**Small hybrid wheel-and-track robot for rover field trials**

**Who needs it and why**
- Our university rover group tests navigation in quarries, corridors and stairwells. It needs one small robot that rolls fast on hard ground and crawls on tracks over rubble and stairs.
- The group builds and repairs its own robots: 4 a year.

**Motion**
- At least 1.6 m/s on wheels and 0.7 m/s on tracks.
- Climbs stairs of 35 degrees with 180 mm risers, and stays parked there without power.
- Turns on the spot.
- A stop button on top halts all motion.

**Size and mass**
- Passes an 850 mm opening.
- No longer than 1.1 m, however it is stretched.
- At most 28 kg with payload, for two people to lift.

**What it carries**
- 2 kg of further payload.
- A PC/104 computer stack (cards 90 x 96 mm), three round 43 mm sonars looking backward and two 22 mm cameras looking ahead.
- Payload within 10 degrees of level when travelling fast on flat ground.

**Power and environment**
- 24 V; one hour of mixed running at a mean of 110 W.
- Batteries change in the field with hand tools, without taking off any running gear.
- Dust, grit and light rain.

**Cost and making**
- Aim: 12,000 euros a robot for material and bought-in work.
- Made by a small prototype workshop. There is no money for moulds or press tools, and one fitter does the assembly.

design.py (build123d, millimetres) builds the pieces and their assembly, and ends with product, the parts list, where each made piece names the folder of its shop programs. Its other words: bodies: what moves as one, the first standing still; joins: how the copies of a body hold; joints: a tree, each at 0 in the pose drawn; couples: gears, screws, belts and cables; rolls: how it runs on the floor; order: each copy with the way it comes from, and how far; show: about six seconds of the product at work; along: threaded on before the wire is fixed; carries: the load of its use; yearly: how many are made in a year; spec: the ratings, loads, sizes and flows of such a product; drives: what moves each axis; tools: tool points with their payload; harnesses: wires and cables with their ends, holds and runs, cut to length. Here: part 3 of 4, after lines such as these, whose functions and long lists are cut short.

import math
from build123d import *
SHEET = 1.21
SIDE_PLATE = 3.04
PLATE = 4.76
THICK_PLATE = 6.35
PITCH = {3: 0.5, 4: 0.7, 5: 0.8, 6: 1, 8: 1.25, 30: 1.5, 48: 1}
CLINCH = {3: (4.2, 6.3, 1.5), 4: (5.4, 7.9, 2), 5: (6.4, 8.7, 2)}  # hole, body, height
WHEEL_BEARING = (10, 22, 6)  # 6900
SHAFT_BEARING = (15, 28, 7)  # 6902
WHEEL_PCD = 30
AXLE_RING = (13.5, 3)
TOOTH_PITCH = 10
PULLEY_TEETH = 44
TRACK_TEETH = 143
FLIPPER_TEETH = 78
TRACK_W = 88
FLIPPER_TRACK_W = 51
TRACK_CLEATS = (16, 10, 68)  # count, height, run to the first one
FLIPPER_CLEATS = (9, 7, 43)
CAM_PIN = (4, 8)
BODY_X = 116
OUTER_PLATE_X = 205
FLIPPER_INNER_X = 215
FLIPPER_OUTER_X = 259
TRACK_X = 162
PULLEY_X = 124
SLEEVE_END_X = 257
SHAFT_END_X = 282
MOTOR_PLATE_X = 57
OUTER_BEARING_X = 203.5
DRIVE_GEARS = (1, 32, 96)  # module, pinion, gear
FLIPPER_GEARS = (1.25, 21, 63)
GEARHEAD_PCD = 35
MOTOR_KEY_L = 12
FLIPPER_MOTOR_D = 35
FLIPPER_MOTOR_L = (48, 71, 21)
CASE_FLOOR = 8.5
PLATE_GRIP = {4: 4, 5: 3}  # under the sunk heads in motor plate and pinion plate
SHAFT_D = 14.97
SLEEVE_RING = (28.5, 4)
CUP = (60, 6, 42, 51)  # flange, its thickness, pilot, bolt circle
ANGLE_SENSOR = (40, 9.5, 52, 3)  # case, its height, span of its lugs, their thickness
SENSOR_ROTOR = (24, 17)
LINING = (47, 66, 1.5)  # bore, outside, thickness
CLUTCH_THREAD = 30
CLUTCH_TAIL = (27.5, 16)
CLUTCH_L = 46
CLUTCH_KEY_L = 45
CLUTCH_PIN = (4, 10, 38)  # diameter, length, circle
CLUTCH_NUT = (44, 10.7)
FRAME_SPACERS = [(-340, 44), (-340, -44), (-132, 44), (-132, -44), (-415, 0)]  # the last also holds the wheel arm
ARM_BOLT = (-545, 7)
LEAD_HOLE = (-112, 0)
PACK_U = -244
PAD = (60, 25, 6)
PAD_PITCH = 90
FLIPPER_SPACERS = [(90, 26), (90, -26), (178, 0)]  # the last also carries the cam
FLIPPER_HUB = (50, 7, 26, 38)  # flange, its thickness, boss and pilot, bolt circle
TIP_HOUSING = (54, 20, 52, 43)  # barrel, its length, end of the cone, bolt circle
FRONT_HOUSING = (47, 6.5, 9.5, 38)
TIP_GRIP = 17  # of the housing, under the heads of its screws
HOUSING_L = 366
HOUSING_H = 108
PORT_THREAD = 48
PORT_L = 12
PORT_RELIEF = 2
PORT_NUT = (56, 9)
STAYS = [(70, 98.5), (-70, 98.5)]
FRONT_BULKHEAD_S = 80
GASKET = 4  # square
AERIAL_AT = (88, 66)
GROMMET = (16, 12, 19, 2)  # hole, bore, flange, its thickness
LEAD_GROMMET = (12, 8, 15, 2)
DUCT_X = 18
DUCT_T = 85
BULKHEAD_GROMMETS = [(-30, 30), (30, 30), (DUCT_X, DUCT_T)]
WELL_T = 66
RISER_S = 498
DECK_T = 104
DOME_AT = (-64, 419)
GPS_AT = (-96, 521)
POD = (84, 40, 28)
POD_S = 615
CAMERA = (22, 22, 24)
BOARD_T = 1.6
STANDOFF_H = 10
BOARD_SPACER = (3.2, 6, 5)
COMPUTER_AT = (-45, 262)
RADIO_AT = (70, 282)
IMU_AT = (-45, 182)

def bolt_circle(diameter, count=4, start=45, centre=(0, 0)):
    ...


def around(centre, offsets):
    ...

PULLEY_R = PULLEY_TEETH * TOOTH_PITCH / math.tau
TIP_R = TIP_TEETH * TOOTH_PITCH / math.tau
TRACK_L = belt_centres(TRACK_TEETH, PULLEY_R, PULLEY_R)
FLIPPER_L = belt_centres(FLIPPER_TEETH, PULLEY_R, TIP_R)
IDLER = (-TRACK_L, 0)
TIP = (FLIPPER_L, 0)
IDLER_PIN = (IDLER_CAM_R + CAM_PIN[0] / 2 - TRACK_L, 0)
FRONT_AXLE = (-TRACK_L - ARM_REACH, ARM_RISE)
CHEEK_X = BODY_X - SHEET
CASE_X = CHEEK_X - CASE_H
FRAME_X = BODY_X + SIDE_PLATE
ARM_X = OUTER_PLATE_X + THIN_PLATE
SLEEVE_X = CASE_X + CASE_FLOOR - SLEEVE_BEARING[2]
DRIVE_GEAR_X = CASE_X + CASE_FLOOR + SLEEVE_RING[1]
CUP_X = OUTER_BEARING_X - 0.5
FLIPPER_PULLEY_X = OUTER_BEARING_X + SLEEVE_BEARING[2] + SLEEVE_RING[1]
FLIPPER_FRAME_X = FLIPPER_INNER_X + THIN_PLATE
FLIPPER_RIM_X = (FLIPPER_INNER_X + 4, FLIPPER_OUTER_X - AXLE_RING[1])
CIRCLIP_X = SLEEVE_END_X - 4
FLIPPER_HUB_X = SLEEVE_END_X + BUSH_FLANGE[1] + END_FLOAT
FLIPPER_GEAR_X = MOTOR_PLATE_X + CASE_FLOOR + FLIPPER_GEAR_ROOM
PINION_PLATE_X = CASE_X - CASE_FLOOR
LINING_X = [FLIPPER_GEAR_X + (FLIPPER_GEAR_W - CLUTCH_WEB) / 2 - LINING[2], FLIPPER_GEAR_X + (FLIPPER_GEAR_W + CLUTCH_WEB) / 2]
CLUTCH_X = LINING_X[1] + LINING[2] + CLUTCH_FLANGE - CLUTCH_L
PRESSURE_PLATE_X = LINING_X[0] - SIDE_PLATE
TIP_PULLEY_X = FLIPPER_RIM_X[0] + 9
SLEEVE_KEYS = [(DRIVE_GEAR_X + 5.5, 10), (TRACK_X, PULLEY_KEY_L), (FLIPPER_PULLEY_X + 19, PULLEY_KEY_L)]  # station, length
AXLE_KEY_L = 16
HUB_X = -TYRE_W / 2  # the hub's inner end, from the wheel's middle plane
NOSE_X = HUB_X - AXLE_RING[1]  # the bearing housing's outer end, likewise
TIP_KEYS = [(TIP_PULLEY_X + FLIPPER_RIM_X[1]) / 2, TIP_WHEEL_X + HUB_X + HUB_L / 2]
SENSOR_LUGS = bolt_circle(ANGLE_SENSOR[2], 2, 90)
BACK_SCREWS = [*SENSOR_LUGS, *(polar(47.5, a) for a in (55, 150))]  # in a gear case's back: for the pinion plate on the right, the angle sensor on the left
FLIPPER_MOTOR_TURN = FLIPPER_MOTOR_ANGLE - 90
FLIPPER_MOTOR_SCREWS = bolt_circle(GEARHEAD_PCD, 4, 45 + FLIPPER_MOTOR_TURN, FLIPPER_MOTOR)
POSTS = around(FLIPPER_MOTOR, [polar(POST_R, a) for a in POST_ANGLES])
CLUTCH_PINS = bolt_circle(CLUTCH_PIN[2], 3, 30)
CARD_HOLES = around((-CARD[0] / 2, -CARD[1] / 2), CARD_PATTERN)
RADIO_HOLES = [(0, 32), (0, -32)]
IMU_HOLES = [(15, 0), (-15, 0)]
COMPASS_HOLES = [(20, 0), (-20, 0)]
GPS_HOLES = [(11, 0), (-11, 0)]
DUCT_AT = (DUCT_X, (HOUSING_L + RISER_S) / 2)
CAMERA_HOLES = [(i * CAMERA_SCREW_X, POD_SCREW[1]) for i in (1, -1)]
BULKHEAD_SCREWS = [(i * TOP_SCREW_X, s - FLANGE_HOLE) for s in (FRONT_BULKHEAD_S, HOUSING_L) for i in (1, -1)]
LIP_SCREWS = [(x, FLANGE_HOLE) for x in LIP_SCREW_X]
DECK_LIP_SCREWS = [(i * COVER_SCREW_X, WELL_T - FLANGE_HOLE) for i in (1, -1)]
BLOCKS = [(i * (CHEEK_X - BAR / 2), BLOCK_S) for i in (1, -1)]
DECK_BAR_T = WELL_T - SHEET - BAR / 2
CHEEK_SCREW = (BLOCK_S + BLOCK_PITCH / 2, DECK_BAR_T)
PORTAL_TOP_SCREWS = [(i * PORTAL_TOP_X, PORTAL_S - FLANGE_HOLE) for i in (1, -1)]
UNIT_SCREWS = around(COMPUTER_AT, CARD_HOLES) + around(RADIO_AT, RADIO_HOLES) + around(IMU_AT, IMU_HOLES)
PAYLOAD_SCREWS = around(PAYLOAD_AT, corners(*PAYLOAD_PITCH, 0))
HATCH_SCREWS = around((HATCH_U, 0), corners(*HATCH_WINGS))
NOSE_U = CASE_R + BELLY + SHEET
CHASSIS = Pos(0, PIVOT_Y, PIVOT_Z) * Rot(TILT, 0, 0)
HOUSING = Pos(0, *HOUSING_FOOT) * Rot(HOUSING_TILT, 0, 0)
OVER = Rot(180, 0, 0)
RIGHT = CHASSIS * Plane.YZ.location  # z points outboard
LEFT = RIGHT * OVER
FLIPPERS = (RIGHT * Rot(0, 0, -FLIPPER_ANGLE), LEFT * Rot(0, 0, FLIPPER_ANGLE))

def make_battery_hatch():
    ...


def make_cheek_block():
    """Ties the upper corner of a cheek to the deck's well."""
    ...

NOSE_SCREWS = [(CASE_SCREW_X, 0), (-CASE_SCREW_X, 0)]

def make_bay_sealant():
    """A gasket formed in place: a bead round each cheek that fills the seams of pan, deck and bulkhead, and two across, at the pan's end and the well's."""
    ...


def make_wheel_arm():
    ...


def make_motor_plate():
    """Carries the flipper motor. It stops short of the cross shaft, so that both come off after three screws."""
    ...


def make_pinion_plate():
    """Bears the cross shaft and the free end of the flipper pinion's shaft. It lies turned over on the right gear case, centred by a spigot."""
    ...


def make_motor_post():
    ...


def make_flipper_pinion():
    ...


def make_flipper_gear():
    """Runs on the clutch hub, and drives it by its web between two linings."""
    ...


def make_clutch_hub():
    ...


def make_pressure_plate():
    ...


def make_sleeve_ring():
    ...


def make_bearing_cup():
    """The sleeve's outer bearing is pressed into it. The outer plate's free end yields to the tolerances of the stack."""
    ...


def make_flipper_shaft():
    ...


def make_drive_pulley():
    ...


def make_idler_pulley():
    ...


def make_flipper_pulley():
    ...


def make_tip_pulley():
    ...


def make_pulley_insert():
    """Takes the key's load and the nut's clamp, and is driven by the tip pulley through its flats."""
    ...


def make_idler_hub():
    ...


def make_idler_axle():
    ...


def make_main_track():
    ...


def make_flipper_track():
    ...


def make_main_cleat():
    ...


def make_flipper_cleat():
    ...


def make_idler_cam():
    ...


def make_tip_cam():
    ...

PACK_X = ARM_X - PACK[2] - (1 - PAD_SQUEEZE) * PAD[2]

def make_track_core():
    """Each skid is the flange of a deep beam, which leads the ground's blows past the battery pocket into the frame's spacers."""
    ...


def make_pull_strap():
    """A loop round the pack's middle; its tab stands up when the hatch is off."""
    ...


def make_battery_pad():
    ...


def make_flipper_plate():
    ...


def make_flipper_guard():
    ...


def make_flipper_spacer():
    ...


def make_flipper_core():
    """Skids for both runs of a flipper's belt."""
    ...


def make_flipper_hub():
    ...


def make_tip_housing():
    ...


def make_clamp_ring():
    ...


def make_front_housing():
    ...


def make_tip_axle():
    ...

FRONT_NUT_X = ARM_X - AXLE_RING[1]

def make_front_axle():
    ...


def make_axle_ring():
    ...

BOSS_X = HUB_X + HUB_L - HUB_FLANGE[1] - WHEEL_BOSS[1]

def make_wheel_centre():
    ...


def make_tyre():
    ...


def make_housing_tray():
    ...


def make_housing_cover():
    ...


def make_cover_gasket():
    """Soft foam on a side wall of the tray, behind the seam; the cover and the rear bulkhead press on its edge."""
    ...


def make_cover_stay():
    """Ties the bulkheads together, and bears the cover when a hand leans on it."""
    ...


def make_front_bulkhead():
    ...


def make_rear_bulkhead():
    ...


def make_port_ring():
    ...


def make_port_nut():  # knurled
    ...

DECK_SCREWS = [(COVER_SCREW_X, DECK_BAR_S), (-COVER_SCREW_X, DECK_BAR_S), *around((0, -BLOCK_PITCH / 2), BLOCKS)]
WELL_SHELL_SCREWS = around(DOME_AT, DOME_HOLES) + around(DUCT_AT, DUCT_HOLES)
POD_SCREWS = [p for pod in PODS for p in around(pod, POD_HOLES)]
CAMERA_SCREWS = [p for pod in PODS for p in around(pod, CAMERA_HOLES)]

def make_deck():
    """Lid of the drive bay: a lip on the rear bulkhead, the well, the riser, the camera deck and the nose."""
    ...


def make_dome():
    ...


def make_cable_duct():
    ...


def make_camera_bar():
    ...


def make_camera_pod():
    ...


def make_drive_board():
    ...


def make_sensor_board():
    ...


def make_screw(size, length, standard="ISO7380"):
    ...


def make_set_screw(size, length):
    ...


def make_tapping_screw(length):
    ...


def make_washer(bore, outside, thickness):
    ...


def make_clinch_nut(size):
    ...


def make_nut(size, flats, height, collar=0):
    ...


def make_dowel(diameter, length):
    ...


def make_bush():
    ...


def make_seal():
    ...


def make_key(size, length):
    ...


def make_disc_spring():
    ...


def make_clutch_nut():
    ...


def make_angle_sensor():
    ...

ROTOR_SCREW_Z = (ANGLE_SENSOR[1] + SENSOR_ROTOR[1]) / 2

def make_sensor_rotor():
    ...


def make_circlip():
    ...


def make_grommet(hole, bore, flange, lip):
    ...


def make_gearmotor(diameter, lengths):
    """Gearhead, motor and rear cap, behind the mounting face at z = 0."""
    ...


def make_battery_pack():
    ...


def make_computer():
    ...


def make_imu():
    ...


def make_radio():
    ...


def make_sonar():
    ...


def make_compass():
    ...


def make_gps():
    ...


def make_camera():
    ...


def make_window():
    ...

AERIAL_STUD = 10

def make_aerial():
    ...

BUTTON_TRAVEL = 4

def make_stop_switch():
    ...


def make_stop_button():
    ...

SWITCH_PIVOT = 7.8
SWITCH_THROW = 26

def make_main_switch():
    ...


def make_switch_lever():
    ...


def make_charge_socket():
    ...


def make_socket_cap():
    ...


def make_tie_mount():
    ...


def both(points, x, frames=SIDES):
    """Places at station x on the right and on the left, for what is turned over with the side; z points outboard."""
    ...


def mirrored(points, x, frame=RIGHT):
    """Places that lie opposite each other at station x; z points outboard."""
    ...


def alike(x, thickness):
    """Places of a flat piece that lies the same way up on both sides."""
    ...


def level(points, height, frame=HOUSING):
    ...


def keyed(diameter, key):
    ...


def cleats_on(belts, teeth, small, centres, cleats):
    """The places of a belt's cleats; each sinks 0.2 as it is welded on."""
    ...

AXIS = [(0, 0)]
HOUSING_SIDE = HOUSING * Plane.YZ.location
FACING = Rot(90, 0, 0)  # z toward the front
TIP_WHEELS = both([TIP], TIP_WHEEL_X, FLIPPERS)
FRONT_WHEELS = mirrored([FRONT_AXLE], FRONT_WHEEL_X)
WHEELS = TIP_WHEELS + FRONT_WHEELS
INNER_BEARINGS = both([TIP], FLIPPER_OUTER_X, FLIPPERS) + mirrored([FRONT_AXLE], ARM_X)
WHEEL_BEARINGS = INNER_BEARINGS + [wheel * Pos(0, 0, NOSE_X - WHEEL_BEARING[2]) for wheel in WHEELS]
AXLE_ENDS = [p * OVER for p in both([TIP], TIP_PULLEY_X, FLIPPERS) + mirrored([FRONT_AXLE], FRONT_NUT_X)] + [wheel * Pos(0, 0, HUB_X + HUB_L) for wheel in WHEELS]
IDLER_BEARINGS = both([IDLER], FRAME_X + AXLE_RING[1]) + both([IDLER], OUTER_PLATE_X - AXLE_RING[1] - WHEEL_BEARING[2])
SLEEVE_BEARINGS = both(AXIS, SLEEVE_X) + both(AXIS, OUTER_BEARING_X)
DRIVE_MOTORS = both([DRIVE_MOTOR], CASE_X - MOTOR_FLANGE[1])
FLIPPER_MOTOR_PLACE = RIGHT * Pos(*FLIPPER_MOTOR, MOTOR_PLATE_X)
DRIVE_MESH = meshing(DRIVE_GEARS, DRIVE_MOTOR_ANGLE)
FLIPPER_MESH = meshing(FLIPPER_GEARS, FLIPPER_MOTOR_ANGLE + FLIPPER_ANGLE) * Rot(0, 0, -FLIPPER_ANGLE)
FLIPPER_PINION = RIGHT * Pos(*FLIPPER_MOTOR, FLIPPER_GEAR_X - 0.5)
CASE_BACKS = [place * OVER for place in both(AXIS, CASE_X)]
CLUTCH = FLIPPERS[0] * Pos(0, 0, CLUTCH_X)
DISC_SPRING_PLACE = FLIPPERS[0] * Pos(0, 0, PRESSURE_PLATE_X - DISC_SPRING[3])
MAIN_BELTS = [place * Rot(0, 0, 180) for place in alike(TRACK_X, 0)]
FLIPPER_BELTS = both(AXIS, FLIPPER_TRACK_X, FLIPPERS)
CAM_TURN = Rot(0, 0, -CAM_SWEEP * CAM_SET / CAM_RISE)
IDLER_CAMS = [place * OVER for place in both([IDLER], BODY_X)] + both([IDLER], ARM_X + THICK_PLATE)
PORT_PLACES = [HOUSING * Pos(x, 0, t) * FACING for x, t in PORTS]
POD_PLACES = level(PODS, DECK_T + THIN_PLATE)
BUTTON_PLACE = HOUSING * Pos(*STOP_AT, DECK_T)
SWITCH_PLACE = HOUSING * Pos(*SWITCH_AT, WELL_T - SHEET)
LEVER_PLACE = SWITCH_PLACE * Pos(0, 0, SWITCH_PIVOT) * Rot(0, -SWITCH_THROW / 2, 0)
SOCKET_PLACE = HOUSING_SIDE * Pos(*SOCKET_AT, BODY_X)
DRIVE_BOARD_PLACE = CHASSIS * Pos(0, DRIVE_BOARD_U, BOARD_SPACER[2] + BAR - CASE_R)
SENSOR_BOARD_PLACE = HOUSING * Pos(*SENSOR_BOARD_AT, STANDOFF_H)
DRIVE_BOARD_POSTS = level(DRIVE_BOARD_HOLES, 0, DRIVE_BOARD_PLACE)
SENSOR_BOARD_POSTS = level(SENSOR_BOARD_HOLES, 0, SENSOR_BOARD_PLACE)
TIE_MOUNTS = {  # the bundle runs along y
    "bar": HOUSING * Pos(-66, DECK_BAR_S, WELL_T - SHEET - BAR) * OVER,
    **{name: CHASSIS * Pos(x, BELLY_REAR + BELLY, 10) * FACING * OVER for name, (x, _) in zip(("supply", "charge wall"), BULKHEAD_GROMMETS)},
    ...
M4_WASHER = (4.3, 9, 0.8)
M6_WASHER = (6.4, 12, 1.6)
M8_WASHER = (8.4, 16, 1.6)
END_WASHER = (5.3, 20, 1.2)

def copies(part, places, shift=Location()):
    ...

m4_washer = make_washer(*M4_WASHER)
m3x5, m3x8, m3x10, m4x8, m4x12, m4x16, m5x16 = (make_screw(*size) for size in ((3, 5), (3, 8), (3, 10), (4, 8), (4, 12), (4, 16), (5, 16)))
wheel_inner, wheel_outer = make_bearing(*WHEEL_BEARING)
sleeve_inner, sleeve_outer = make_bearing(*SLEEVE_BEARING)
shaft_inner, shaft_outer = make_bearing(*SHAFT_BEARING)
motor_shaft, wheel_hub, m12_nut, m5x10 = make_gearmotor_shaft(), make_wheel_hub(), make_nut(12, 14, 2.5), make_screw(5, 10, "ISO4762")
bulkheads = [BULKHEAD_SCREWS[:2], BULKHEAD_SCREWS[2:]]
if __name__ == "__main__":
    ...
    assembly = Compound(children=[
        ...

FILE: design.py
        *copies(make_sleeve_ring(), [p for x in (DRIVE_GEAR_X, OUTER_BEARING_X, FLIPPER_PULLEY_X) for p in both(AXIS, x - SLEEVE_RING[1])]),  # Sleeve ring
        *copies(sleeve_inner, SLEEVE_BEARINGS),  # Sleeve bearing inner
        *copies(sleeve_outer, SLEEVE_BEARINGS),  # Sleeve bearing outer
        *copies(make_seal(), both(AXIS, BODY_X)),  # Seal
        *copies(make_bush(), [p * OVER for p in both(AXIS, SLEEVE_X)] + both(AXIS, SLEEVE_END_X)),  # Bush
        *copies(make_circlip(), both(AXIS, CIRCLIP_X + 0.05)),  # Circlip
        *copies(make_bearing_cup(), both(AXIS, CUP_X)),  # Bearing cup
        *copies(m4x8, both(bolt_circle(CUP[3]), OUTER_PLATE_X), OVER),  # Cup screw

        *copies(make_drive_pulley(), both(AXIS, PULLEY_X)),  # Drive pulley
        *copies(make_idler_pulley(), both([IDLER], PULLEY_X), Rot(0, 0, 180 / PULLEY_TEETH)),  # Idler pulley
        *copies(make_idler_hub(), both([IDLER], FRAME_X + AXLE_RING[1])),  # Idler hub
        *copies(make_idler_axle(), both([IDLER], FRAME_X)),  # Idler axle
        *copies(wheel_inner, IDLER_BEARINGS),  # Idler bearing inner
        *copies(wheel_outer, IDLER_BEARINGS),  # Idler bearing outer
        *copies(make_idler_cam(), IDLER_CAMS, CAM_TURN),  # Idler cam
        *copies(make_dowel(*CAM_PIN), both([IDLER_PIN], FRAME_X - CAM_PIN[1]) + both([IDLER_PIN], ARM_X + THICK_PLATE + SIDE_PLATE - CAM_PIN[1])),  # Cam pin
        *copies(make_washer(*M6_WASHER), both(AXIS, SIDE_PLATE, IDLER_CAMS)),  # Idler washer
        *copies(make_screw(6, 20), both(AXIS, SIDE_PLATE + M6_WASHER[2], IDLER_CAMS[:2])),  # Inner idler screw
        *copies(make_screw(6, 25), both(AXIS, SIDE_PLATE + M6_WASHER[2], IDLER_CAMS[2:])),  # Outer idler screw
        *copies(make_main_track(), MAIN_BELTS),  # Main track
        *copies(make_main_cleat(), cleats_on(MAIN_BELTS, TRACK_TEETH, PULLEY_R, TRACK_L, TRACK_CLEATS)),  # Main cleat
        *copies(make_track_core(), both(AXIS, FRAME_X)),  # Track core
        *copies(make_battery_pack(), both([(PACK_U, 0)], PACK_X)),  # Battery pack
        *copies(make_pull_strap(), both([(PACK_U, 0)], PACK_X)),  # Pull strap
        *copies(make_battery_pad(), both([(PACK_U + k * PAD_PITCH / 2, 0) for k in (1, -1)], ARM_X - PAD[2])),  # Battery pad
        *copies(make_battery_hatch(), both(AXIS, ARM_X)),  # Battery hatch
        *copies(make_clinch_nut(3), both(HATCH_SCREWS, OUTER_PLATE_X), OVER),  # Hatch nut
        *copies(make_screw(3, 6), both(HATCH_SCREWS, ARM_X + SHEET)),  # Hatch screw

        CASE_BACKS[0] * make_pinion_plate(),  # Pinion plate-1
        *copies(m5x10, level(BACK_SCREWS, CASE_X - PLATE_GRIP[5], RIGHT) + level(SENSOR_LUGS, CASE_X - ANGLE_SENSOR[3], LEFT), OVER),  # Back screw
        RIGHT * Pos(0, 0, MOTOR_PLATE_X) * make_motor_plate(),  # Motor plate-1
        *copies(make_motor_post(), level(POSTS, MOTOR_PLATE_X + CASE_FLOOR, RIGHT)),  # Motor post
        *copies(make_screw(5, 30, "ISO4762"), level(POSTS, MOTOR_PLATE_X, RIGHT), OVER),  # Post screw
        FLIPPER_MOTOR_PLACE * Rot(0, 0, FLIPPER_MOTOR_TURN) * make_gearmotor(FLIPPER_MOTOR_D, FLIPPER_MOTOR_L),  # Flipper motor-1
        *copies(make_screw(4, 10, "ISO4762"), level(FLIPPER_MOTOR_SCREWS, MOTOR_PLATE_X + PLATE_GRIP[4], RIGHT)),  # Motor screw
        FLIPPER_MOTOR_PLACE * FLIPPER_MESH * motor_shaft,  # Flipper motor shaft-1
        FLIPPER_PINION * FLIPPER_MESH * make_flipper_pinion(),  # Flipper pinion-1
        RIGHT * Pos(0, 0, PINION_PLATE_X) * shaft_inner,  # Shaft bearing inner-1
        RIGHT * Pos(0, 0, PINION_PLATE_X) * shaft_outer,  # Shaft bearing outer-1
        FLIPPERS[0] * make_flipper_shaft(),  # Flipper shaft-1
        FLIPPERS[0] * Pos(0, 0, FLIPPER_GEAR_X) * make_flipper_gear(),  # Flipper gear-1
        CLUTCH * make_clutch_hub(),  # Clutch hub-1
        CLUTCH * Pos(0, 0, CLUTCH_L / 2) * keyed(SHAFT_BEARING[0], 5) * make_key(5, CLUTCH_KEY_L),  # Shaft key-1
        CLUTCH * Pos(0, 0, CLUTCH_TAIL[1] / 2) * keyed(SHAFT_BEARING[0], 5) * Pos(0, 0, 10) * make_set_screw(5, 5),  # Clutch screw-1
        *copies(make_washer(*LINING), [FLIPPERS[0] * Pos(0, 0, x) for x in LINING_X]),  # Clutch lining
        *copies(make_dowel(*CLUTCH_PIN[:2]), level(CLUTCH_PINS, PRESSURE_PLATE_X, FLIPPERS[0])),  # Clutch pin
        FLIPPERS[0] * Pos(0, 0, PRESSURE_PLATE_X) * make_pressure_plate(),  # Pressure plate-1
        DISC_SPRING_PLACE * make_disc_spring(),  # Disc spring-1
        DISC_SPRING_PLACE * OVER * make_clutch_nut(),  # Clutch nut-1
        CASE_BACKS[1] * make_angle_sensor(),  # Angle sensor-1
        CASE_BACKS[1] * make_sensor_rotor(),  # Sensor rotor-1
        CASE_BACKS[1] * Pos(SHAFT_D / 2 + 4, 0, ROTOR_SCREW_Z) * Rot(0, 90, 0) * make_set_screw(4, 4),  # Rotor screw-1
        *copies(make_flipper_hub(), both(AXIS, FLIPPER_HUB_X, FLIPPERS)),  # Flipper hub
        *copies(m4x12, both(bolt_circle(FLIPPER_HUB[3], 6, 30), FLIPPER_OUTER_X, FLIPPERS), OVER),  # Hub screw
        *copies(make_washer(*END_WASHER), both(AXIS, SHAFT_END_X)),  # End washer
        *copies(make_screw(5, 12), both(AXIS, SHAFT_END_X + END_WASHER[2])),  # End screw
        *copies(make_flipper_plate(), both(AXIS, FLIPPER_OUTER_X, FLIPPERS)),  # Flipper plate
        *copies(make_flipper_guard(), both(AXIS, FLIPPER_INNER_X, FLIPPERS)),  # Flipper guard
        *copies(make_flipper_spacer(), both(FLIPPER_SPACERS, FLIPPER_FRAME_X, FLIPPERS)),  # Flipper spacer
        *copies(m4x12, both(FLIPPER_SPACERS, FLIPPER_INNER_X, FLIPPERS), OVER),  # Guard screw
        *copies(m4x12, both(FLIPPER_SPACERS[:2], FLIPPER_OUTER_X + PLATE, FLIPPERS)),  # Flipper screw
        *copies(make_tip_cam(), both(FLIPPER_SPACERS[2:], FLIPPER_OUTER_X + PLATE, FLIPPERS), CAM_TURN),  # Tip cam
        *copies(m4x16, both(FLIPPER_SPACERS[2:], FLIPPER_OUTER_X + PLATE + SIDE_PLATE, FLIPPERS)),  # Cam screw
        *copies(make_flipper_core(), both(AXIS, FLIPPER_FRAME_X, FLIPPERS)),  # Flipper core
        *copies(make_flipper_pulley(), both(AXIS, FLIPPER_PULLEY_X)),  # Flipper pulley
        *copies(make_tip_pulley(), both([TIP], FLIPPER_RIM_X[0], FLIPPERS)),  # Tip pulley
        *copies(make_pulley_insert(), both([TIP], TIP_PULLEY_X, FLIPPERS)),  # Pulley insert
        *copies(make_flipper_track(), FLIPPER_BELTS),  # Flipper track
        *copies(make_flipper_cleat(), cleats_on(FLIPPER_BELTS, FLIPPER_TEETH, TIP_R, FLIPPER_L, FLIPPER_CLEATS)),  # Flipper cleat

        *copies(make_wheel_arm(), alike(ARM_X, THICK_PLATE)),  # Wheel arm
        *copies(make_screw(5, 20), mirrored(FRAME_SPACERS[4:], ARM_X + THICK_PLATE)),  # Long arm screw
        *copies(make_screw(5, 12), mirrored([ARM_BOLT], ARM_X + THICK_PLATE)),  # Short arm screw
        *copies(make_clinch_nut(5), mirrored([ARM_BOLT], OUTER_PLATE_X), OVER),  # Arm nut
        *copies(make_tip_housing(), INNER_BEARINGS[:2]),  # Tip housing
        *copies(make_front_housing(), INNER_BEARINGS[2:]),  # Front housing
        *copies(make_clamp_ring(), INNER_BEARINGS[:2], OVER),  # Clamp ring
        *copies(make_screw(4, 25, "ISO4762"), both(bolt_circle(TIP_HOUSING[3]), PLATE + TIP_GRIP, INNER_BEARINGS[:2])),  # Ring screw
        *copies(m4x12, both(bolt_circle(FRONT_HOUSING[3]), 0, INNER_BEARINGS[2:]), OVER),  # Housing screw
        *copies(wheel_inner, WHEEL_BEARINGS),  # Wheel bearing inner
        *copies(wheel_outer, WHEEL_BEARINGS),  # Wheel bearing outer
        *copies(make_tip_axle(), both([TIP], TIP_PULLEY_X, FLIPPERS)),  # Tip axle
        *copies(make_front_axle(), mirrored([FRONT_AXLE], FRONT_NUT_X)),  # Front axle
        *copies(make_axle_ring(), [p * OVER for p in INNER_BEARINGS] + both(AXIS, NOSE_X, WHEELS) + both([IDLER], FRAME_X) + both([IDLER], OUTER_PLATE_X - AXLE_RING[1])),  # Axle ring
        *copies(make_key(3, AXLE_KEY_L), [p for x in TIP_KEYS for p in both([TIP], x, FLIPPERS)], keyed(WHEEL_BEARING[0], 3)),  # Axle key
        *copies(make_washer(*M8_WASHER), AXLE_ENDS),  # Axle washer
        *copies(make_nut(8, 13, 6.8, 2.4), AXLE_ENDS, Pos(0, 0, M8_WASHER[2])),  # Axle nut
        *copies(wheel_hub, both(AXIS, HUB_X, TIP_WHEELS)),  # Tip hub
        *copies(wheel_hub, both(AXIS, HUB_X, FRONT_WHEELS)),  # Front hub
        *copies(make_wheel_centre(), WHEELS),  # Wheel centre
        *copies(m4_washer, both(bolt_circle(WHEEL_PCD), BOSS_X, WHEELS), OVER),  # Wheel washer
        *copies(make_screw(4, 18), both(bolt_circle(WHEEL_PCD), BOSS_X - M4_WASHER[2], WHEELS), OVER),  # Wheel screw
        *copies(make_tyre(), WHEELS),  # Tyre

        HOUSING * make_housing_tray(),  # Housing tray-1
        *copies(make_screw(4, 6), level(PORTAL_TOP_SCREWS, SHEET)),  # Portal screw
        *copies(make_clinch_nut(4), level(PAYLOAD_SCREWS, 0), OVER),  # Payload nut
        *copies(make_screw(4, 6), level(PAYLOAD_SCREWS, SHEET)),  # Payload screw
        HOUSING * Pos(0, FRONT_BULKHEAD_S, 0) * make_front_bulkhead(),  # Front bulkhead-1
        HOUSING * Pos(0, HOUSING_L, 0) * make_rear_bulkhead(),  # Rear bulkhead-1
        HOUSING * make_housing_cover(),  # Housing cover-1
        *copies(make_cover_gasket(), [HOUSING_SIDE * Pos(0, 0, x) for x in (CHEEK_X - GASKET, -CHEEK_X)]),  # Cover gasket
        *copies(make_clinch_nut(3), [p for pair in bulkheads for p in level(pair, 2 * SHEET) + [q * OVER for q in level(pair, HOUSING_H - 2 * SHEET)]] + level(LIP_SCREWS, 2 * SHEET)),  # Cover nut
        *copies(m3x5, level(BULKHEAD_SCREWS + LIP_SCREWS, 0), OVER),  # Floor screw
        *copies(m3x8, level(UNIT_SCREWS, 0), OVER),  # Unit screw
        *copies(make_cover_stay(), [HOUSING * Pos(x, HOUSING_L - SHEET, t) * FACING for x, t in STAYS]),  # Cover stay
        *copies(m4x8, [HOUSING * Pos(x, s, t) * turn for s, turn in ((FRONT_BULKHEAD_S - SHEET, FACING), (HOUSING_L, FACING * OVER)) for x, t in STAYS]),  # Stay screw
        *copies(m3x5, level(BULKHEAD_SCREWS, HOUSING_H)),  # Cover screw
        *copies(make_port_ring(), PORT_PLACES),  # Port ring
        *copies(make_port_nut(), PORT_PLACES, Pos(0, 0, -SHEET - PORT_NUT[1])),  # Port nut
        *copies(make_sonar(), PORT_PLACES),  # Sonar
        HOUSING * Pos(*AERIAL_AT, HOUSING_H) * make_aerial(),  # Aerial-1
        HOUSING * Pos(*AERIAL_AT, HOUSING_H - SHEET) * OVER * make_nut(8, 13, 4),  # Aerial nut-1
        BUTTON_PLACE * make_stop_switch(),  # Stop switch-1
        BUTTON_PLACE * make_stop_button(),  # Stop button-1
        BUTTON_PLACE * Pos(0, 0, -SHEET) * OVER * make_nut(16, 19, 3),  # Stop switch nut-1
        HOUSING * Pos(*COMPUTER_AT, SHEET) * make_computer(),  # Computer-1
        HOUSING * Pos(*RADIO_AT, SHEET) * make_radio(),  # Radio-1
        HOUSING * Pos(*IMU_AT, SHEET) * make_imu(),  # Inertial unit-1
        DRIVE_BOARD_PLACE * make_drive_board(),  # Drive board-1
        SENSOR_BOARD_PLACE * make_sensor_board(),  # Sensor board-1
        *copies(make_washer(*BOARD_SPACER), DRIVE_BOARD_POSTS, OVER),  # Board spacer
        *copies(make_screw(3, 16), DRIVE_BOARD_POSTS, Pos(0, 0, BOARD_T)),  # Drive board screw
        *copies(make_washer(3, CLINCH[3][0], STANDOFF_H), SENSOR_BOARD_POSTS, Pos(0, 0, -STANDOFF_H)),  # Standoff
        *copies(m3x8, SENSOR_BOARD_POSTS, Pos(0, 0, BOARD_T)),  # Board screw
        *copies(make_grommet(*LEAD_GROMMET), mirrored([LEAD_HOLE], CHEEK_X)),  # Lead grommet
        *copies(make_grommet(*GROMMET), [HOUSING * Pos(x, HOUSING_L, t) * FACING for x, t in BULKHEAD_GROMMETS] + [HOUSING * Pos(DUCT_X, RISER_S + SHEET, DUCT_T) * FACING]),  # Grommet

        HOUSING * make_deck(),  # Deck-1
        CHASSIS * make_bay_sealant(),  # Bay sealant-1
        *copies(m3x8, level(DECK_SCREWS, WELL_T)),  # Deck screw
        *copies(make_cheek_block(), level(BLOCKS, DECK_BAR_T)),  # Cheek block
        *copies(make_screw(3, 8, "low"), mirrored([CHEEK_SCREW], BODY_X, HOUSING_SIDE)),  # Cheek screw

        *copies(make_clinch_nut(3), [HOUSING * Pos(x, HOUSING_L + SHEET, t) * FACING * OVER for x, t in DECK_LIP_SCREWS]),  # Deck nut
        *copies(m3x5, [HOUSING * Pos(x, HOUSING_L - SHEET, t) * FACING for x, t in DECK_LIP_SCREWS]),  # Lip screw
        *copies(m3x10, [CHASSIS * Pos(x, NOSE_U, w) * FACING * OVER for x, w in NOSE_SCREWS]),  # Nose screw
        HOUSING * Pos(*DOME_AT, WELL_T) * make_dome(),  # Dome-1
        HOUSING * Pos(*DOME_AT, WELL_T) * make_compass(),  # Compass-1
        HOUSING * Pos(*DUCT_AT, WELL_T) * make_cable_duct(),  # Cable duct-1
        HOUSING * Pos(*GPS_AT, DECK_T) * make_gps(),  # GPS receiver-1
        *copies(m3x8, level(around(DOME_AT, COMPASS_HOLES), WELL_T - SHEET) + level(around(GPS_AT, GPS_HOLES), DECK_T - SHEET), OVER),  # Sensor screw
        HOUSING * Pos(0, POD_S, DECK_T) * make_camera_bar(),  # Camera bar-1
        *copies(make_camera(), POD_PLACES),  # Camera
        *copies(m3x10, level(CAMERA_SCREWS, DECK_T - SHEET), OVER),  # Camera screw
        *copies(make_camera_pod(), POD_PLACES),  # Camera pod
        *copies(make_window(), POD_PLACES, Pos(0, POD[1] / 2, CAMERA[2] / 2) * FACING),  # Window
        *copies(make_tapping_screw(9.5), level(WELL_SHELL_SCREWS, WELL_T - SHEET), OVER),  # Shell screw
        *copies(make_tapping_screw(13), level(POD_SCREWS, DECK_T - SHEET), OVER),  # Pod screw
        SWITCH_PLACE * make_main_switch(),  # Main switch-1
        LEVER_PLACE * make_switch_lever(),  # Switch lever-1
        SOCKET_PLACE * make_charge_socket(),  # Charge socket-1
        SOCKET_PLACE * make_socket_cap(),  # Socket cap-1
        *copies(m12_nut, [SWITCH_PLACE * Pos(0, 0, SHEET), SOCKET_PLACE * Pos(0, 0, -SHEET) * OVER]),  # Panel nut
        *copies(make_tie_mount(), TIE_MOUNTS.values()),  # Tie mount
    ])


def at(place, *point):
    return list((place * Pos(*(point or (0, 0, 0)))).position)


def way(place, *direction):
    return list((place * Pos(*direction)).position - place.position)


def some(name, *numbers):
    return [f"{name}-{k}" for k in numbers]


def lot(name, which, size):
    """The copies of the first, second or further lot of this size."""
    return some(name, *range((which - 1) * size + 1, which * size + 1))


def put(names, direction=None, travel=30):
    names = [names] if isinstance(names, str) else names
    return {"put": names, "from": list(direction), "travel": travel} if direction else {"put": names}


def along(names, *moves):
    """The moves lead from the piece's place outward."""
    return {**put(names), "path": [list(move) for move in moves]}


def group(name, *steps):
    return {"group": name, "steps": list(steps)}


def rings(name, k):
    return [f"{name} bearing outer-{k}", f"{name} bearing inner-{k}"]


def thread(male, size, pitch, start, end, points=((0, 0),)):
    return [{"male": male, "d": size, "pitch": pitch, "from": [*p, start], "to": [*p, end]} for p in points]


X = Vector(1, 0, 0)
U, W = Vector(way(CHASSIS, 0, 1, 0)), Vector(way(CHASSIS, 0, 0, 1))
S, T = Vector(way(HOUSING, 0, 1, 0)), Vector(way(HOUSING, 0, 0, 1))
TIPWARD = Vector(way(FLIPPERS[0], 1, 0, 0))
LEVER = Vector(way(LEVER_PLACE, 0, 0, 1))
HANDS = [(1, "right", X), (2, "left", -X)]
WHEEL_NAMES = ["right tip wheel", "left tip wheel", "right front wheel", "left front wheel"]
WHEEL_KINDS = [("Tip", 1), ("Tip", 2), ("Front", 1), ("Front", 2)]
CLEATS = {"Main": TRACK_CLEATS[0], "Flipper": FLIPPER_CLEATS[0]}

ALU, SHEET_ALU, STRONG_ALU, STAINLESS = "aluminium 6061-T6", "aluminium 5052-H32", "aluminium 7075-T6", "stainless steel 303"
BLACK, CLEAR_ANODISED, HARD_ANODISED = "#19191c anodised", "aluminium", "#4a4a50 anodised"
NYLON, CREAM = "#1b1b1d plastic", "#e6d5b0 paint"
MADE = [
    (ALU, BLACK, ["Right plate", "Left plate", "Outer plate", "Wheel arm", "Bearing cup", "Flipper plate", "Flipper guard", "Port ring", "Port nut"]),
    (ALU, CLEAR_ANODISED, ["Frame spacer", "Cross bar", "Cheek block", "Gear case", "Motor flange", "Motor plate", "Pinion plate", "Motor post", "Sleeve ring", "Idler hub", "Flipper spacer", "Camera bar", "Front housing", "Pulley insert"]),
    (ALU, HARD_ANODISED, ["Tip housing"]),
    (STRONG_ALU, HARD_ANODISED, ["Drive sleeve", "Drive gear", "Flipper shaft", "Clutch hub", "Pressure plate"]),
    (STRONG_ALU, BLACK, ["Flipper hub", "Tie rod", "Idler cam", "Tip cam"]),
    (STRONG_ALU, CLEAR_ANODISED, ["Cover stay"]),
    (SHEET_ALU, BLACK, ["Right cheek", "Left cheek", "Portal", "Belly pan", "Housing tray", "Battery hatch"]),
    (SHEET_ALU, CLEAR_ANODISED, ["Housing cover", "Front bulkhead", "Rear bulkhead", "Deck"]),
    (STAINLESS, "stainless steel", ["Idler axle", "Tip axle", "Front axle", "Axle ring"]),
    ("stainless steel 304", "stainless steel", ["Clamp ring"]),
    ("alloy steel 42CrMo4", "blackened steel", ["Drive pinion", "Flipper pinion", "Flipper gear"]),
    ("PA12", NYLON, ["Drive pulley", "Idler pulley", "Flipper pulley", "Tip pulley", "Track core", "Flipper core", "Wheel centre"]),
    ("PA12", CREAM, ["Dome"]),
    ("PA12", "#e8d8c4 paint", ["Camera pod"]),
    ("PA12", "#b9bcc2 paint", ["Cable duct"]),
    ("TPU", "black rubber", ["Main cleat", "Flipper cleat"]),
    ("foam", "black foam", ["Battery pad", "Cover gasket"]),
    ("FR4", "green", ["Drive board", "Sensor board"]),
]
STANDARD = {  # every machine screw and case plug is set with medium threadlocker, which is not listed
    "ISO7380 M3x5": ["Cover screw", "Lip screw"],
    "ISO7380 M3x8": ["Belly screw", "Unit screw", "Board screw", "Deck screw", "Sensor screw"],
    "ISO7380 M3x10": ["Nose screw", "Camera screw"],
    "ISO7380 M3x16": ["Drive board screw"],
    "ISO7380 M4x6": ["Portal screw", "Payload screw"],
    "ISO7380 M4x8": ["Cup screw", "Stay screw"],
    "ISO7380 M4x16": ["Bar screw", "Case screw"],
    "ISO4762 M4x10": ["Motor screw"],
    "ISO4017 M4x12": ["Flange screw"],
    "ISO4762 M4x16": ["Gearhead screw"],
    "ISO4762 M5x10": ["Back screw"],
    "ISO4762 M5x30": ["Post screw"],
    "TAPPING 2.9x9.5": ["Shell screw"],
    "TAPPING 2.9x13": ["Pod screw"],
    "ISO7040 M8": ["Axle nut"],
    "ISO4035 M8": ["Aerial nut"],
    "ISO7089 M4": ["Wheel washer"],
    "ISO7089 M8": ["Axle washer"],
    "ISO2338 4x8": ["Cam pin"],
    "ISO2338 4x10": ["Case dowel", "Clutch pin"],
    "ISO4026 M4x4": ["Rotor screw"],
    "ISO4026 M5x5": ["Clutch screw"],
    "ISO4026 M5x8": ["Case plug"],
    "CLINCH M3": ["Cover nut", "Hatch nut", "Deck nut"],
    "CLINCH M4": ["Frame nut", "Payload nut"],
    "CLINCH M5": ["Arm nut"],
    "STANDOFF M3x10": ["Standoff"],
    "BEARING 6805": ["Sleeve bearing inner", "Sleeve bearing outer"],
    "BEARING 6902": ["Shaft bearing inner", "Shaft bearing outer"],
    "BEARING 6901": ["Pinion bearing inner", "Pinion bearing outer"],
    "BEARING 6900": ["Wheel bearing inner", "Wheel bearing outer", "Idler bearing inner", "Idler bearing outer"],
}
BLACK_SCREWS = {
    "ISO7089 M6": ["Idler washer"],
    "ISO7380 M3x6": ["Hatch screw"],
    "ISO7380 M4x8": ["Frame screw"],
    "ISO7380 M4x12": ["Rod screw", "Hub screw", "Guard screw", "Flipper screw", "Housing screw"],
    "ISO7380 M4x16": ["Cam screw"],
    "ISO7380 M4x18": ["Wheel screw"],
    "ISO4762 M4x25": ["Ring screw"],
    "ISO7380 M5x12": ["End screw", "Short arm screw"],
    "ISO7380 M5x16": ["Spacer screw", "Plate screw"],
    "ISO7380 M5x20": ["Long arm screw"],
    "ISO7380 M6x20": ["Inner idler screw"],
    "ISO7380 M6x25": ["Outer idler screw"],
}
DRIVE_UNIT = "planetary gear motor 42 mm, brushed, 24 V 150 W, 21 to 1, 330 rpm, 3 N m at 6 A, with encoder and 24 V spring brake of 0.4 N m"
FLIPPER_UNIT = "planetary gear motor 42 mm, brushed, 24 V 90 W, 156 to 1, 45 rpm, 9.7 N m at 3 A, with encoder and 24 V spring brake of 0.4 N m"
STOP_UNIT = "emergency stop button 16 mm, 30 mm mushroom head, twist release, short body, 1 NC 3 A, IP65"
SWITCH_UNIT = "sealed toggle switch M12, on-off, SPST, 20 A 28 V DC, IP67"
SOCKET_UNIT = "sealed DC barrel socket with screw cap, panel 5.5 x 2.5, M12, metal, 30 V 5 A, IP67"
SENSOR_UNIT = "absolute through-shaft angle sensor, magnetic, 15 mm bore, 12 bit PWM output, 5 V 0.1 W"


def bought(name, material, finish, grams, **more):
    return {"bought": name, "material": material, "finish": finish, "grams": grams, **more}


def bought_key(size, length, form="A"):
    return bought(f"parallel key DIN6885 {form} {size} x {size} x {length}, steel C45", "steel C45", "bright steel", round(size * size * length * 0.0075, 1))


def bought_belt(width, teeth):
    """4 g a metre for each mm of width, and 45 for the guide."""
    length = teeth * TOOTH_PITCH
    return bought(f"endless PU timing belt {width} T10 {length}, aramid cords, nylon-faced teeth, notched K10 V-guide", "TPU", "black rubber", round((4 * width + 45) * length / 1000))


PIECES = {
    **{name: {"folder": name.lower().replace(" ", "_"), "material": material, "finish": finish} for material, finish, names in MADE for name in names},
    "Tip hub": {"folder": "wheel_hub", "material": ALU, "finish": CLEAR_ANODISED},
    "Front hub": {"folder": "wheel_hub", "material": ALU, "finish": BLACK},
    **{name: {"bought": kind} for kind, names in STANDARD.items() for name in names},
    **{name: {"bought": kind, "finish": "black zinc steel"} for kind, names in BLACK_SCREWS.items() for name in names},
    "Floor screw": {"bought": "ISO7380 M3x5", "finish": "zinc steel"},
    "Cheek screw": bought("ultra-low head screw M3 x 8, head 6 x 0.8, stainless", STAINLESS, "stainless steel", 0.6, threads=thread(True, 3, PITCH[3], 0, -8)),  # the cleats pass it
    "Gear key": bought_key(5, SLEEVE_KEYS[0][1]),
    "Pulley key": bought_key(5, SLEEVE_KEYS[1][1]),
    "Shaft key": bought_key(5, CLUTCH_KEY_L),
    "Motor key": bought_key(4, MOTOR_KEY_L, "B"),
    "Axle key": bought_key(3, AXLE_KEY_L),
    "Drive motor": bought(DRIVE_UNIT, "steel", "dark grey paint", 840, threads=thread(False, 4, PITCH[4], 0, -9, bolt_circle(GEARHEAD_PCD))),
    "Drive motor shaft": bought(DRIVE_UNIT, "steel", "bright steel", 40),
    "Flipper motor": bought(FLIPPER_UNIT, "steel", "dark grey paint", 780, threads=thread(False, 4, PITCH[4], 0, -9, bolt_circle(GEARHEAD_PCD))),
    "Flipper motor shaft": bought(FLIPPER_UNIT, "steel", "bright steel", 40),
    "Main track": bought_belt(TRACK_W, TRACK_TEETH),
    "Flipper track": bought_belt(FLIPPER_TRACK_W, FLIPPER_TEETH),
    "Tyre": bought("puncture-proof castor tyre 160 x 30, microcellular PU", "TPU", "#55585a rubber", 170),
    "Clutch lining": bought("friction lining ring 66 x 47 x 1.5, for a torque limiter", "phenolic laminate", "#5a4a3c plastic", 4.6),
    "Disc spring": bought("disc spring DIN 2093 C, 63 x 31 x 1.8, 4240 N", "spring steel", "blackened spring steel", 33),
    "Clutch nut": bought("self-locking slotted nut GUK M30 x 1.5", "steel", "zinc steel", 48, threads=thread(False, CLUTCH_THREAD, PITCH[CLUTCH_THREAD], 0, CLUTCH_NUT[1])),
    "Angle sensor": bought(SENSOR_UNIT, "PBT-GF30", "black plastic", 16),
    "Sensor rotor": bought(SENSOR_UNIT, "aluminium", "aluminium", 14,
                           threads=[{"male": False, "d": 4, "pitch": PITCH[4], "from": [SENSOR_ROTOR[0] / 2, 0, ROTOR_SCREW_Z], "to": [SHAFT_BEARING[0] / 2, 0, ROTOR_SCREW_Z]}]),
    "Pull strap": bought("pull ribbon 20 x 0.6, self-adhesive polyester webbing", "webbing", "black fabric", 3, flexible=True),
    "Bay sealant": bought("neutral-cure silicone gasket sealant", "silicone", "black rubber", 24),
    "Board spacer": bought("spacer 6 x 3.2 x 5, aluminium", "aluminium", "aluminium", 0.3),
    "Seal": bought("rotary shaft seal G 30 x 37 x 4, nbr", "rubber NBR", "black rubber", 3),
    "Bush": bought("flanged plain bush 15 x 17 x 12, flange 23, plastic", "filled pa6 with solid lubricant", "dark grey plastic", 1.15),
    "Circlip": bought("shaft circlip DIN 471 25 x 1.2, groove 23.9 x 1.3", "spring steel", "blackened spring steel", 1.8),
    "End washer": bought("large or penny washer M5, 20 x 1.2, zinc steel", "mild steel", "black zinc steel", 2.7),
    "Grommet": bought("rubber grommet for a 16 mm hole, 16 x 12, 1.5 mm panel", "rubber", "black rubber", 1.4, flexible=True),
    "Lead grommet": bought("rubber grommet for a 12 mm hole, 12 x 8, 1.5 mm panel", "rubber", "black rubber", 0.9, flexible=True),
    "Battery pack": bought("sealed NiCd battery pack 12 V 5 Ah, ten D cells, with thermal cut-out, 30 A fuse and XT60 socket", "plastic", "#22252c plastic", 1450),
    "Computer": bought("PC/104 computer stack with Ethernet, serial card and frame grabber, 5 V 8 W", "FR4", "#1f6b3a plastic", 330, threads=thread(False, 3, PITCH[3], 0, 8, CARD_HOLES)),
    "Radio": bought("wireless LAN bridge 2.4 GHz 11 Mbit/s, Ethernet, 5 V 2 W, SMA jack", "aluminium", "aluminium", 140, threads=thread(False, 3, PITCH[3], 0, 8, RADIO_HOLES)),
    "Inertial unit": bought("inertial unit, three gyroscopes and accelerometers, I2C, 5 V 0.3 W", "aluminium", "#b4541e paint", 70, threads=thread(False, 3, PITCH[3], 0, 8, IMU_HOLES)),
    "Sonar": bought("electrostatic sonar 43 mm with ranging module, 5 V 0.3 W", "steel", "#1c1a1e paint", 20),
    "Compass": bought("electronic compass with tilt sensor on a plastic pedestal, with serial lead, 5 V 0.1 W", "ABS", "light grey plastic", 70, threads=thread(False, 3, PITCH[3], 0, 8, COMPASS_HOLES)),
    "GPS receiver": bought("GPS receiver with patch aerial and I2C lead, 5 V 0.3 W", "ABS", "black plastic", 12, threads=thread(False, 3, PITCH[3], 0, 7.5, GPS_HOLES)),
    "Camera": bought("video camera 22 mm with 120 degree M12 lens and solder pads, 5 V 0.5 W", "aluminium", "black paint", 25, threads=thread(False, 3, PITCH[3], 0, 7, CAMERA_HOLES)),
    "Window": bought("optical window 18 x 1", "glass", "clear", 0.6),
    "Aerial": bought("whip aerial 2.4 GHz with M8 stud and SMA jack", "brass", "black plastic", 18, threads=thread(True, 8, PITCH[8], 0, -AERIAL_STUD)),
    "Stop switch": bought(STOP_UNIT, "PA6", "#d8c98a plastic", 7, threads=thread(True, 16, 1, 0, -15)),
    "Stop button": bought(STOP_UNIT, "PA6", "#5a1214 plastic", 6),
    "Stop switch nut": bought("panel nut M16 x 1", "brass", "nickel", 2.8, threads=thread(False, 16, 1, 0, 3)),
    "Main switch": bought(SWITCH_UNIT, "brass", "nickel", 21, threads=thread(True, 12, 1, 0.5, 12)),
    "Switch lever": bought(SWITCH_UNIT, "brass", "chrome", 5.5),
    "Charge socket": bought(SOCKET_UNIT, "brass", "nickel", 8, threads=thread(True, 12, 1, 0, -14) + thread(True, 14, 0.75, 0, 3)),
    "Socket cap": bought(SOCKET_UNIT, "brass", "nickel", 8, threads=thread(False, 14, 0.75, 0, 3)),
    "Tie mount": bought("self-adhesive cable tie mount 12.7 x 12.7", "PA6", "white plastic", 0.4),
    "Panel nut": bought("panel nut M12 x 1, 14 across flats", "brass", "nickel", 1.2, threads=thread(False, 12, 1, 0, 2.5)),
}
PIECES["Port ring"]["threads"] = thread(True, PORT_THREAD, PITCH[PORT_THREAD], -PORT_RELIEF, -PORT_L)
PIECES["Port nut"]["threads"] = thread(False, PORT_THREAD, PITCH[PORT_THREAD], 0, PORT_NUT[1])
PIECES["Clutch hub"]["threads"] = thread(True, CLUTCH_THREAD, PITCH[CLUTCH_THREAD], CLUTCH_TAIL[1], PRESSURE_PLATE_X - CLUTCH_X)

BODIES = {
    "chassis": ["Right plate-1"],
    "flippers": [*(f"{name}-1" for name in ("Flipper shaft", "Shaft key", "Shaft bearing inner", "Sensor rotor", "Rotor screw")),
                 *(f"{name}-1" for name in ("Flipper gear", "Clutch hub", "Clutch screw", "Pressure plate", "Disc spring", "Clutch nut")),  # the gear slips only in an overload
                 *(copy for name in ("Clutch lining", "Flipper hub", "End washer", "End screw", "Flipper plate", "Flipper guard", "Flipper core", "Flipper track", "Tip housing", "Clamp ring", "Tip cam", "Cam screw")
                   for copy in some(name, 1, 2)),
                 *(copy for name, count in (("Clutch pin", 3), ("Hub screw", 12), ("Flipper spacer", 6), ("Guard screw", 6), ("Flipper screw", 4), ("Ring screw", 8), ("Flipper cleat", 2 * FLIPPER_CLEATS[0]))
                   for copy in lot(name, 1, count)),
                 *some("Wheel bearing outer", 1, 2, 5, 6)],
    "flipper pinion": ["Flipper motor shaft-1", "Flipper pinion-1", "Motor key-3", "Pinion bearing inner-3"],
    **{f"{side} drive": [*(f"{name}-{k}" for name in ("Drive sleeve", "Drive gear", "Gear key", "Drive pulley", "Flipper pulley", "Circlip")),
                         *some("Pulley key", k, k + 2), *some("Sleeve ring", k, k + 2, k + 4), *some("Sleeve bearing inner", k, k + 2), *some("Bush", k, k + 2)] for k, side, _ in HANDS},
    **{f"{side} pinion": [f"{name}-{k}" for name in ("Drive motor shaft", "Drive pinion", "Motor key", "Pinion bearing inner")] for k, side, _ in HANDS},
    **{f"{side} idler": [f"Idler hub-{k}", f"Idler pulley-{k}", *some("Idler bearing outer", k, k + 2)] for k, side, _ in HANDS},
    **{name: [f"{kind} axle-{k}", f"{kind} hub-{k}", f"Wheel centre-{n}", f"Tyre-{n}", *lot("Wheel screw", n, 4), *lot("Wheel washer", n, 4),
              *(copy for piece in ("Wheel bearing inner", "Axle ring", "Axle washer", "Axle nut") for copy in some(piece, n, n + 4)),
              *([f"Tip pulley-{k}", f"Pulley insert-{k}", *some("Axle key", k, k + 2)] if kind == "Tip" else [])] for n, (name, (kind, k)) in enumerate(zip(WHEEL_NAMES, WHEEL_KINDS), 1)},
    "stop button": ["Stop button-1"],
    "switch lever": ["Switch lever-1"],
}

JOINS = [
    *([nut, sheet, "press"] for sheet, nuts in (  # nuts and standoffs in sheet, here and below, are clinched: the metal flows into their groove
        ("Portal-1", lot("Frame nut", 1, 6)), ("Housing tray-1", some("Frame nut", 7, 8, 9, 10) + lot("Standoff", 1, 4) + lot("Payload nut", 1, 4)),
        ("Front bulkhead-1", lot("Cover nut", 1, 4)), ("Rear bulkhead-1", lot("Cover nut", 2, 4)), ("Housing cover-1", some("Cover nut", 9, 10, 11))) for nut in nuts),
    *(join for k, side, _ in HANDS for join in (
        [f"Arm nut-{k}", f"Outer plate-{k}", "press"],
        [f"Seal-{k}", f"{side.title()} plate-1", "press"],  # seals and bushes are sold oversize and drawn as fitted
        [f"Sleeve bearing outer-{k}", f"Gear case-{k}", "press"],
        [f"Sleeve bearing outer-{k + 2}", f"Bearing cup-{k}", "press"],
        [f"Pinion bearing outer-{k}", f"Motor flange-{k}", "press"],
        [f"Cam pin-{k}", f"{side.title()} plate-1", "press"],
        [f"Cam pin-{k + 2}", f"Wheel arm-{k}", "press"],
        *([f"{name}-{k}", f"Drive motor shaft-{k}", "glue"] for name in ("Drive pinion", "Motor key", "Pinion bearing inner")),  # retaining compound
        *([ring, f"Drive sleeve-{k}", "glue"] for ring in some("Sleeve bearing inner", k, k + 2)),  # a retaining compound that a puller parts
        [f"Circlip-{k}", f"Drive sleeve-{k}", "snap"],
        [f"Idler pulley-{k}", f"Idler hub-{k}", "glue"],
        [f"Tip pulley-{k}", f"Pulley insert-{k}", "glue"],
        *([pad, f"Battery hatch-{k}", "glue"] for pad in lot("Battery pad", k, 2)),
        [f"Pull strap-{k}", f"Battery pack-{k}", "glue"],
        [f"Cover gasket-{k}", "Housing tray-1", "glue"],
        ["Bay sealant-1", f"{side.title()} cheek-1", "glue"],
        *([bar, f"{kind} track-{k}", "weld"] for kind, cleats in CLEATS.items() for bar in lot(f"{kind} cleat", k, cleats)),  # on a hot plate
        [f"Window-{k}", f"Camera pod-{k}", "glue"],
        *([dowel, f"Gear case-{k}", "press"] for dowel in lot("Case dowel", k, 2)),
        *([f"{name}-{n}", f"{seat}-{k}", "press"] for n in (k, k + 2) for name, seat in (
            ("Bush", "Drive sleeve"), ("Idler bearing outer", "Idler hub"))))),
    *([f"Wheel bearing outer-{m}", f"{kind} housing-{k}", "press"] for n, (kind, k) in enumerate(WHEEL_KINDS, 1) for m in (n, n + 4)),
    *([f"Tyre-{n}", f"Wheel centre-{n}", "glue"] for n in (1, 2, 3, 4)),
    *([f"Sonar-{n}", f"Port ring-{n}", "glue"] for n in (1, 2, 3)),
    *([f"Tie mount-{n}", base, "glue"] for n, base in enumerate(["Cross bar-3", *["Belly pan-1"] * 2, *["Housing tray-1"] * 3, *["Deck-1"] * 2, "Housing tray-1", *some("Track core", 1, 2), *["Deck-1"] * 4], 1)),
    *([copy, "Flipper motor shaft-1", "glue"] for copy in ("Flipper pinion-1", "Motor key-3")),  # retaining compound
    *([copy, "Pinion plate-1", "press"] for copy in ("Shaft bearing outer-1", "Pinion bearing outer-3")),
    *([pin, "Clutch hub-1", "press"] for pin in lot("Clutch pin", 1, 3)),
    ["Clutch lining-1", "Pressure plate-1", "glue"],
    ["Clutch lining-2", "Clutch hub-1", "glue"],
    *([copy, "Deck-1", "glue"] for copy in ("Dome-1", "Cable duct-1", "GPS receiver-1", "Camera bar-1")),  # screwed down on a film of silicone, against rain
    *([pod, "Camera bar-1", "glue"] for pod in some("Camera pod", 1, 2)),  # likewise
]


def hinge(name, place, on="chassis"):
    return {"name": name, "type": "hinge", "on": on, "moves": name, "at": at(place), "axis": list(X)}


JOINTS = [
    hinge("flippers", RIGHT * Pos(0, 0, MOTOR_PLATE_X + 5)),
    hinge("flipper pinion", FLIPPER_MOTOR_PLACE),
    *(joint for k, side, _ in HANDS for joint in (
        hinge(f"{side} drive", both(AXIS, TRACK_X)[k - 1]),
        hinge(f"{side} pinion", DRIVE_MOTORS[k - 1]),
        hinge(f"{side} idler", both([IDLER], TRACK_X)[k - 1]),
        hinge(f"{side} tip wheel", TIP_WHEELS[k - 1], "flippers"),
        hinge(f"{side} front wheel", FRONT_WHEELS[k - 1]))),
    {"name": "stop button", "type": "slide", "on": "chassis", "moves": "stop button", "at": at(BUTTON_PLACE, 0, 0, 2), "axis": list(-T), "range": [0, BUTTON_TRAVEL], "holds_by": ["Stop switch-1", "Stop button-1"]},
    {"name": "main switch", "type": "hinge", "on": "chassis", "moves": "switch lever", "at": at(SWITCH_PLACE, 0, 0, SWITCH_PIVOT), "axis": list(S), "range": [0, SWITCH_THROW], "holds_by": ["Main switch-1", "Switch lever-1"]},
]

COUPLES = [
    {"follows": "flipper pinion", "drive": "flippers", "ratio": -FLIPPER_GEARS[2] / FLIPPER_GEARS[1], "between": ["Flipper pinion-1", "Flipper gear-1"]},
    *(couple for k, side, _ in HANDS for couple in (
        {"follows": f"{side} pinion", "drive": f"{side} drive", "ratio": -DRIVE_GEARS[2] / DRIVE_GEARS[1], "between": [f"Drive pinion-{k}", f"Drive gear-{k}"]},
        {"follows": f"{side} idler", "drive": f"{side} drive", "between": [f"Idler pulley-{k}", f"Drive pulley-{k}"], "belt": f"Main track-{k}"},
        {"follows": f"{side} tip wheel", "drive": f"{side} drive", "between": [f"Tip pulley-{k}", f"Flipper pulley-{k}"], "belt": f"Flipper track-{k}"})),  # it turns twice the drive's turn less the flippers'
]


def drive_steps(k, side, out, *more):
    """A gear case with its sleeve, closed by cheek and inner plate."""
    plate, wall = f"{side.title()} plate-1", f"{side.title()} cheek-1"
    return [
        group(f"{side} sleeve", put(f"Drive sleeve-{k}"), put(f"Bush-{k}", -out), put(f"Bush-{k + 2}", out), put(f"Gear key-{k}", U), put(f"Drive gear-{k}", -out), put(f"Sleeve ring-{k}", -out)),
        group(f"{side} side", put(f"Gear case-{k}"), put(rings("Sleeve", k), out), put(lot("Case dowel", k, 2), out), *more, put(f"@{side} sleeve", out, 40), put(wall, out, 150), put(f"Lead grommet-{k}", out, 10),
              put(plate, out, 150), put(lot("Case screw", k, 4), out), put(f"Cam pin-{k}", -out), put(f"Seal-{k}", out, 150), put(lot("Frame spacer", k, 5), out), put(lot("Spacer screw", k, 5), -out)),
    ]


def motor_steps(k, side, out):
    """A drive motor is built up with its flange and pinion on the bench, and goes into the closed frame from below."""
    key, edge = Vector(way(DRIVE_MOTORS[k - 1] * DRIVE_MESH, 1, 0, 0)), W * -out.X
    return [
        group(f"{side} motor", put(f"Motor flange-{k}"), put(rings("Pinion", k), -out), put([f"Drive motor-{k}", f"Drive motor shaft-{k}"], -out, 40), put(lot("Gearhead screw", k, 4), out),
              put(f"Motor key-{k}", key, 10), put(f"Drive pinion-{k}", out)),
        along(f"@{side} motor", out * -26, U * -35 - edge * 16, U * -55, W * -110),
        along(f"Flange screw-{2 * k - 1}", out * -15, U * -45, edge * 110), along(f"Flange screw-{2 * k}", out * -15, edge * 60),
    ]


def axle_steps(n, plate, out):
    """A bearing housing with its axle, on the plate that carries it."""
    kind, k = WHEEL_KINDS[n - 1]
    screws = [put(f"Clamp ring-{k}", -out), put(lot("Ring screw", k, 4), out, 60)] if kind == "Tip" else [put(lot("Housing screw", k, 4), -out)]
    return [put(plate), put(f"{kind} housing-{k}", out), *screws, put(rings("Wheel", n), -out), put(f"{kind} axle-{k}", out, 130), put(rings("Wheel", n + 4), out, 60), put(f"Axle ring-{n}", -out, 60)]


def nut_steps(n, out):
    return [put(f"Axle washer-{n}", -out), put(f"Axle nut-{n}", -out)]


def belt_steps(kind, k, out):
    """The belt is laid round its loose pulleys and core, with its guide in their grooves; then all slide on together."""
    return [{"put": [f"{kind} track-{k}"], "in_place": "wound"}, put(lot(f"{kind} cleat", k, CLEATS[kind]), out, 100)]


def track_steps(k, side, out):
    return [
        group(f"{side} idler", put(f"Idler hub-{k}"), put(f"Idler pulley-{k}", out, 90), put(rings("Idler", k), -out), put(f"Idler axle-{k}", out, 90), put(rings("Idler", k + 2), out),
              put(f"Axle ring-{k + 8}", -out), put(f"Axle ring-{k + 10}", out)),
        group(f"{side} track", put(f"Track core-{k}"), put(f"Drive pulley-{k}", out, 90), put(f"@{side} idler", out, 100), *belt_steps("Main", k, out)),
        put(f"Pulley key-{k}", U, 10), put(f"@{side} track", out, 170), put(f"Tie mount-{k + 9}", -U, 10), put(f"Sleeve ring-{k + 2}", out, 100),
        put(f"Idler cam-{k}", -out), put(f"Idler washer-{k}", -out), put(f"Inner idler screw-{k}", -out),
        group(f"{side} skirt", put(f"Outer plate-{k}"), put([f"Arm nut-{k}", *lot("Hatch nut", k, 4)], -out), put(f"Bearing cup-{k}", out), put(lot("Cup screw", k, 4), -out), put(rings("Sleeve", k + 2), -out)),
        put(f"@{side} skirt", out, 100), put(lot("Plate screw", k, 4), out),
        group(f"{side} arm", *axle_steps(k + 2, f"Wheel arm-{k}", out), *nut_steps(k + 2, out), put(f"Cam pin-{k + 2}", out)),
        put(f"@{side} arm", out, 50), put(f"Idler cam-{k + 2}", out), put(f"Idler washer-{k + 2}", out), put([f"Long arm screw-{k}", f"Short arm screw-{k}", f"Outer idler screw-{k}"], out),
        group(f"{side} pack", put(f"Battery pack-{k}"), {"put": [f"Pull strap-{k}"], "in_place": "wound"}),
        group(f"{side} hatch", put(f"Battery hatch-{k}"), put(lot("Battery pad", k, 2), -out)),
        put(f"@{side} pack", out, 80), put(f"@{side} hatch", out), put(lot("Hatch screw", k, 4), out),
    ]


def flipper_steps(k, side, out):
    return [
        group(f"{side} tip pulley", put(f"Pulley insert-{k}"), put(f"Tip pulley-{k}", -out, 50)),
        group(f"{side} guard", put(f"Flipper guard-{k}"), put(lot("Flipper spacer", k, 3), out), put(lot("Guard screw", k, 3), -out), put(f"Flipper core-{k}", out, 50),
              put(f"Flipper pulley-{k}", out, 50), put(f"@{side} tip pulley", out, 50), *belt_steps("Flipper", k, out)),
        group(f"{side} flipper", *axle_steps(k, f"Flipper plate-{k}", out), put(f"Axle key-{k}", TIPWARD, 10), put(f"Flipper hub-{k}", out), put(lot("Hub screw", k, 6), -out)),
        put(f"Sleeve ring-{k + 4}", out, 90), put(f"Pulley key-{k + 2}", U, 10), put(f"@{side} guard", out, 90), put(f"Circlip-{k}", out, 40),
        put(f"@{side} flipper", out, 90), put(lot("Flipper screw", k, 2), out), put(f"Tip cam-{k}", out), put(f"Cam screw-{k}", out), *nut_steps(k, out), put(f"End washer-{k}", out), put(f"End screw-{k}", out),
    ]


def wheel_steps(n):
    kind, k = WHEEL_KINDS[n - 1]
    out = HANDS[k - 1][2]
    return [
        group(WHEEL_NAMES[n - 1], put(f"Wheel centre-{n}"), put(f"Tyre-{n}", out, 40), put(f"{kind} hub-{k}", out, 40), put(lot("Wheel washer", n, 4), -out), put(lot("Wheel screw", n, 4), -out)),
        put(f"Axle ring-{n + 4}", out, 50), *([put(f"Axle key-{k + 2}", TIPWARD, 10)] if kind == "Tip" else []),
        put(f"@{WHEEL_NAMES[n - 1]}", out, 50), put(f"Axle washer-{n + 4}", out), put(f"Axle nut-{n + 4}", out),
    ]


ORDER = [
    group("pinion plate", put("Pinion plate-1"), put(rings("Shaft", 1), -X), put(rings("Pinion", 3), -X)),
    *drive_steps(*HANDS[0], put("@pinion plate", -X), put(lot("Back screw", 1, 4), -X)), put("@right side"),
    group("clutch", put("Clutch hub-1"), put(lot("Clutch pin", 1, 3), -X, 50), *(put(copy, -X, 50) for copy in ("Clutch lining-2", "Flipper gear-1", "Clutch lining-1", "Pressure plate-1", "Disc spring-1", "Clutch nut-1"))),
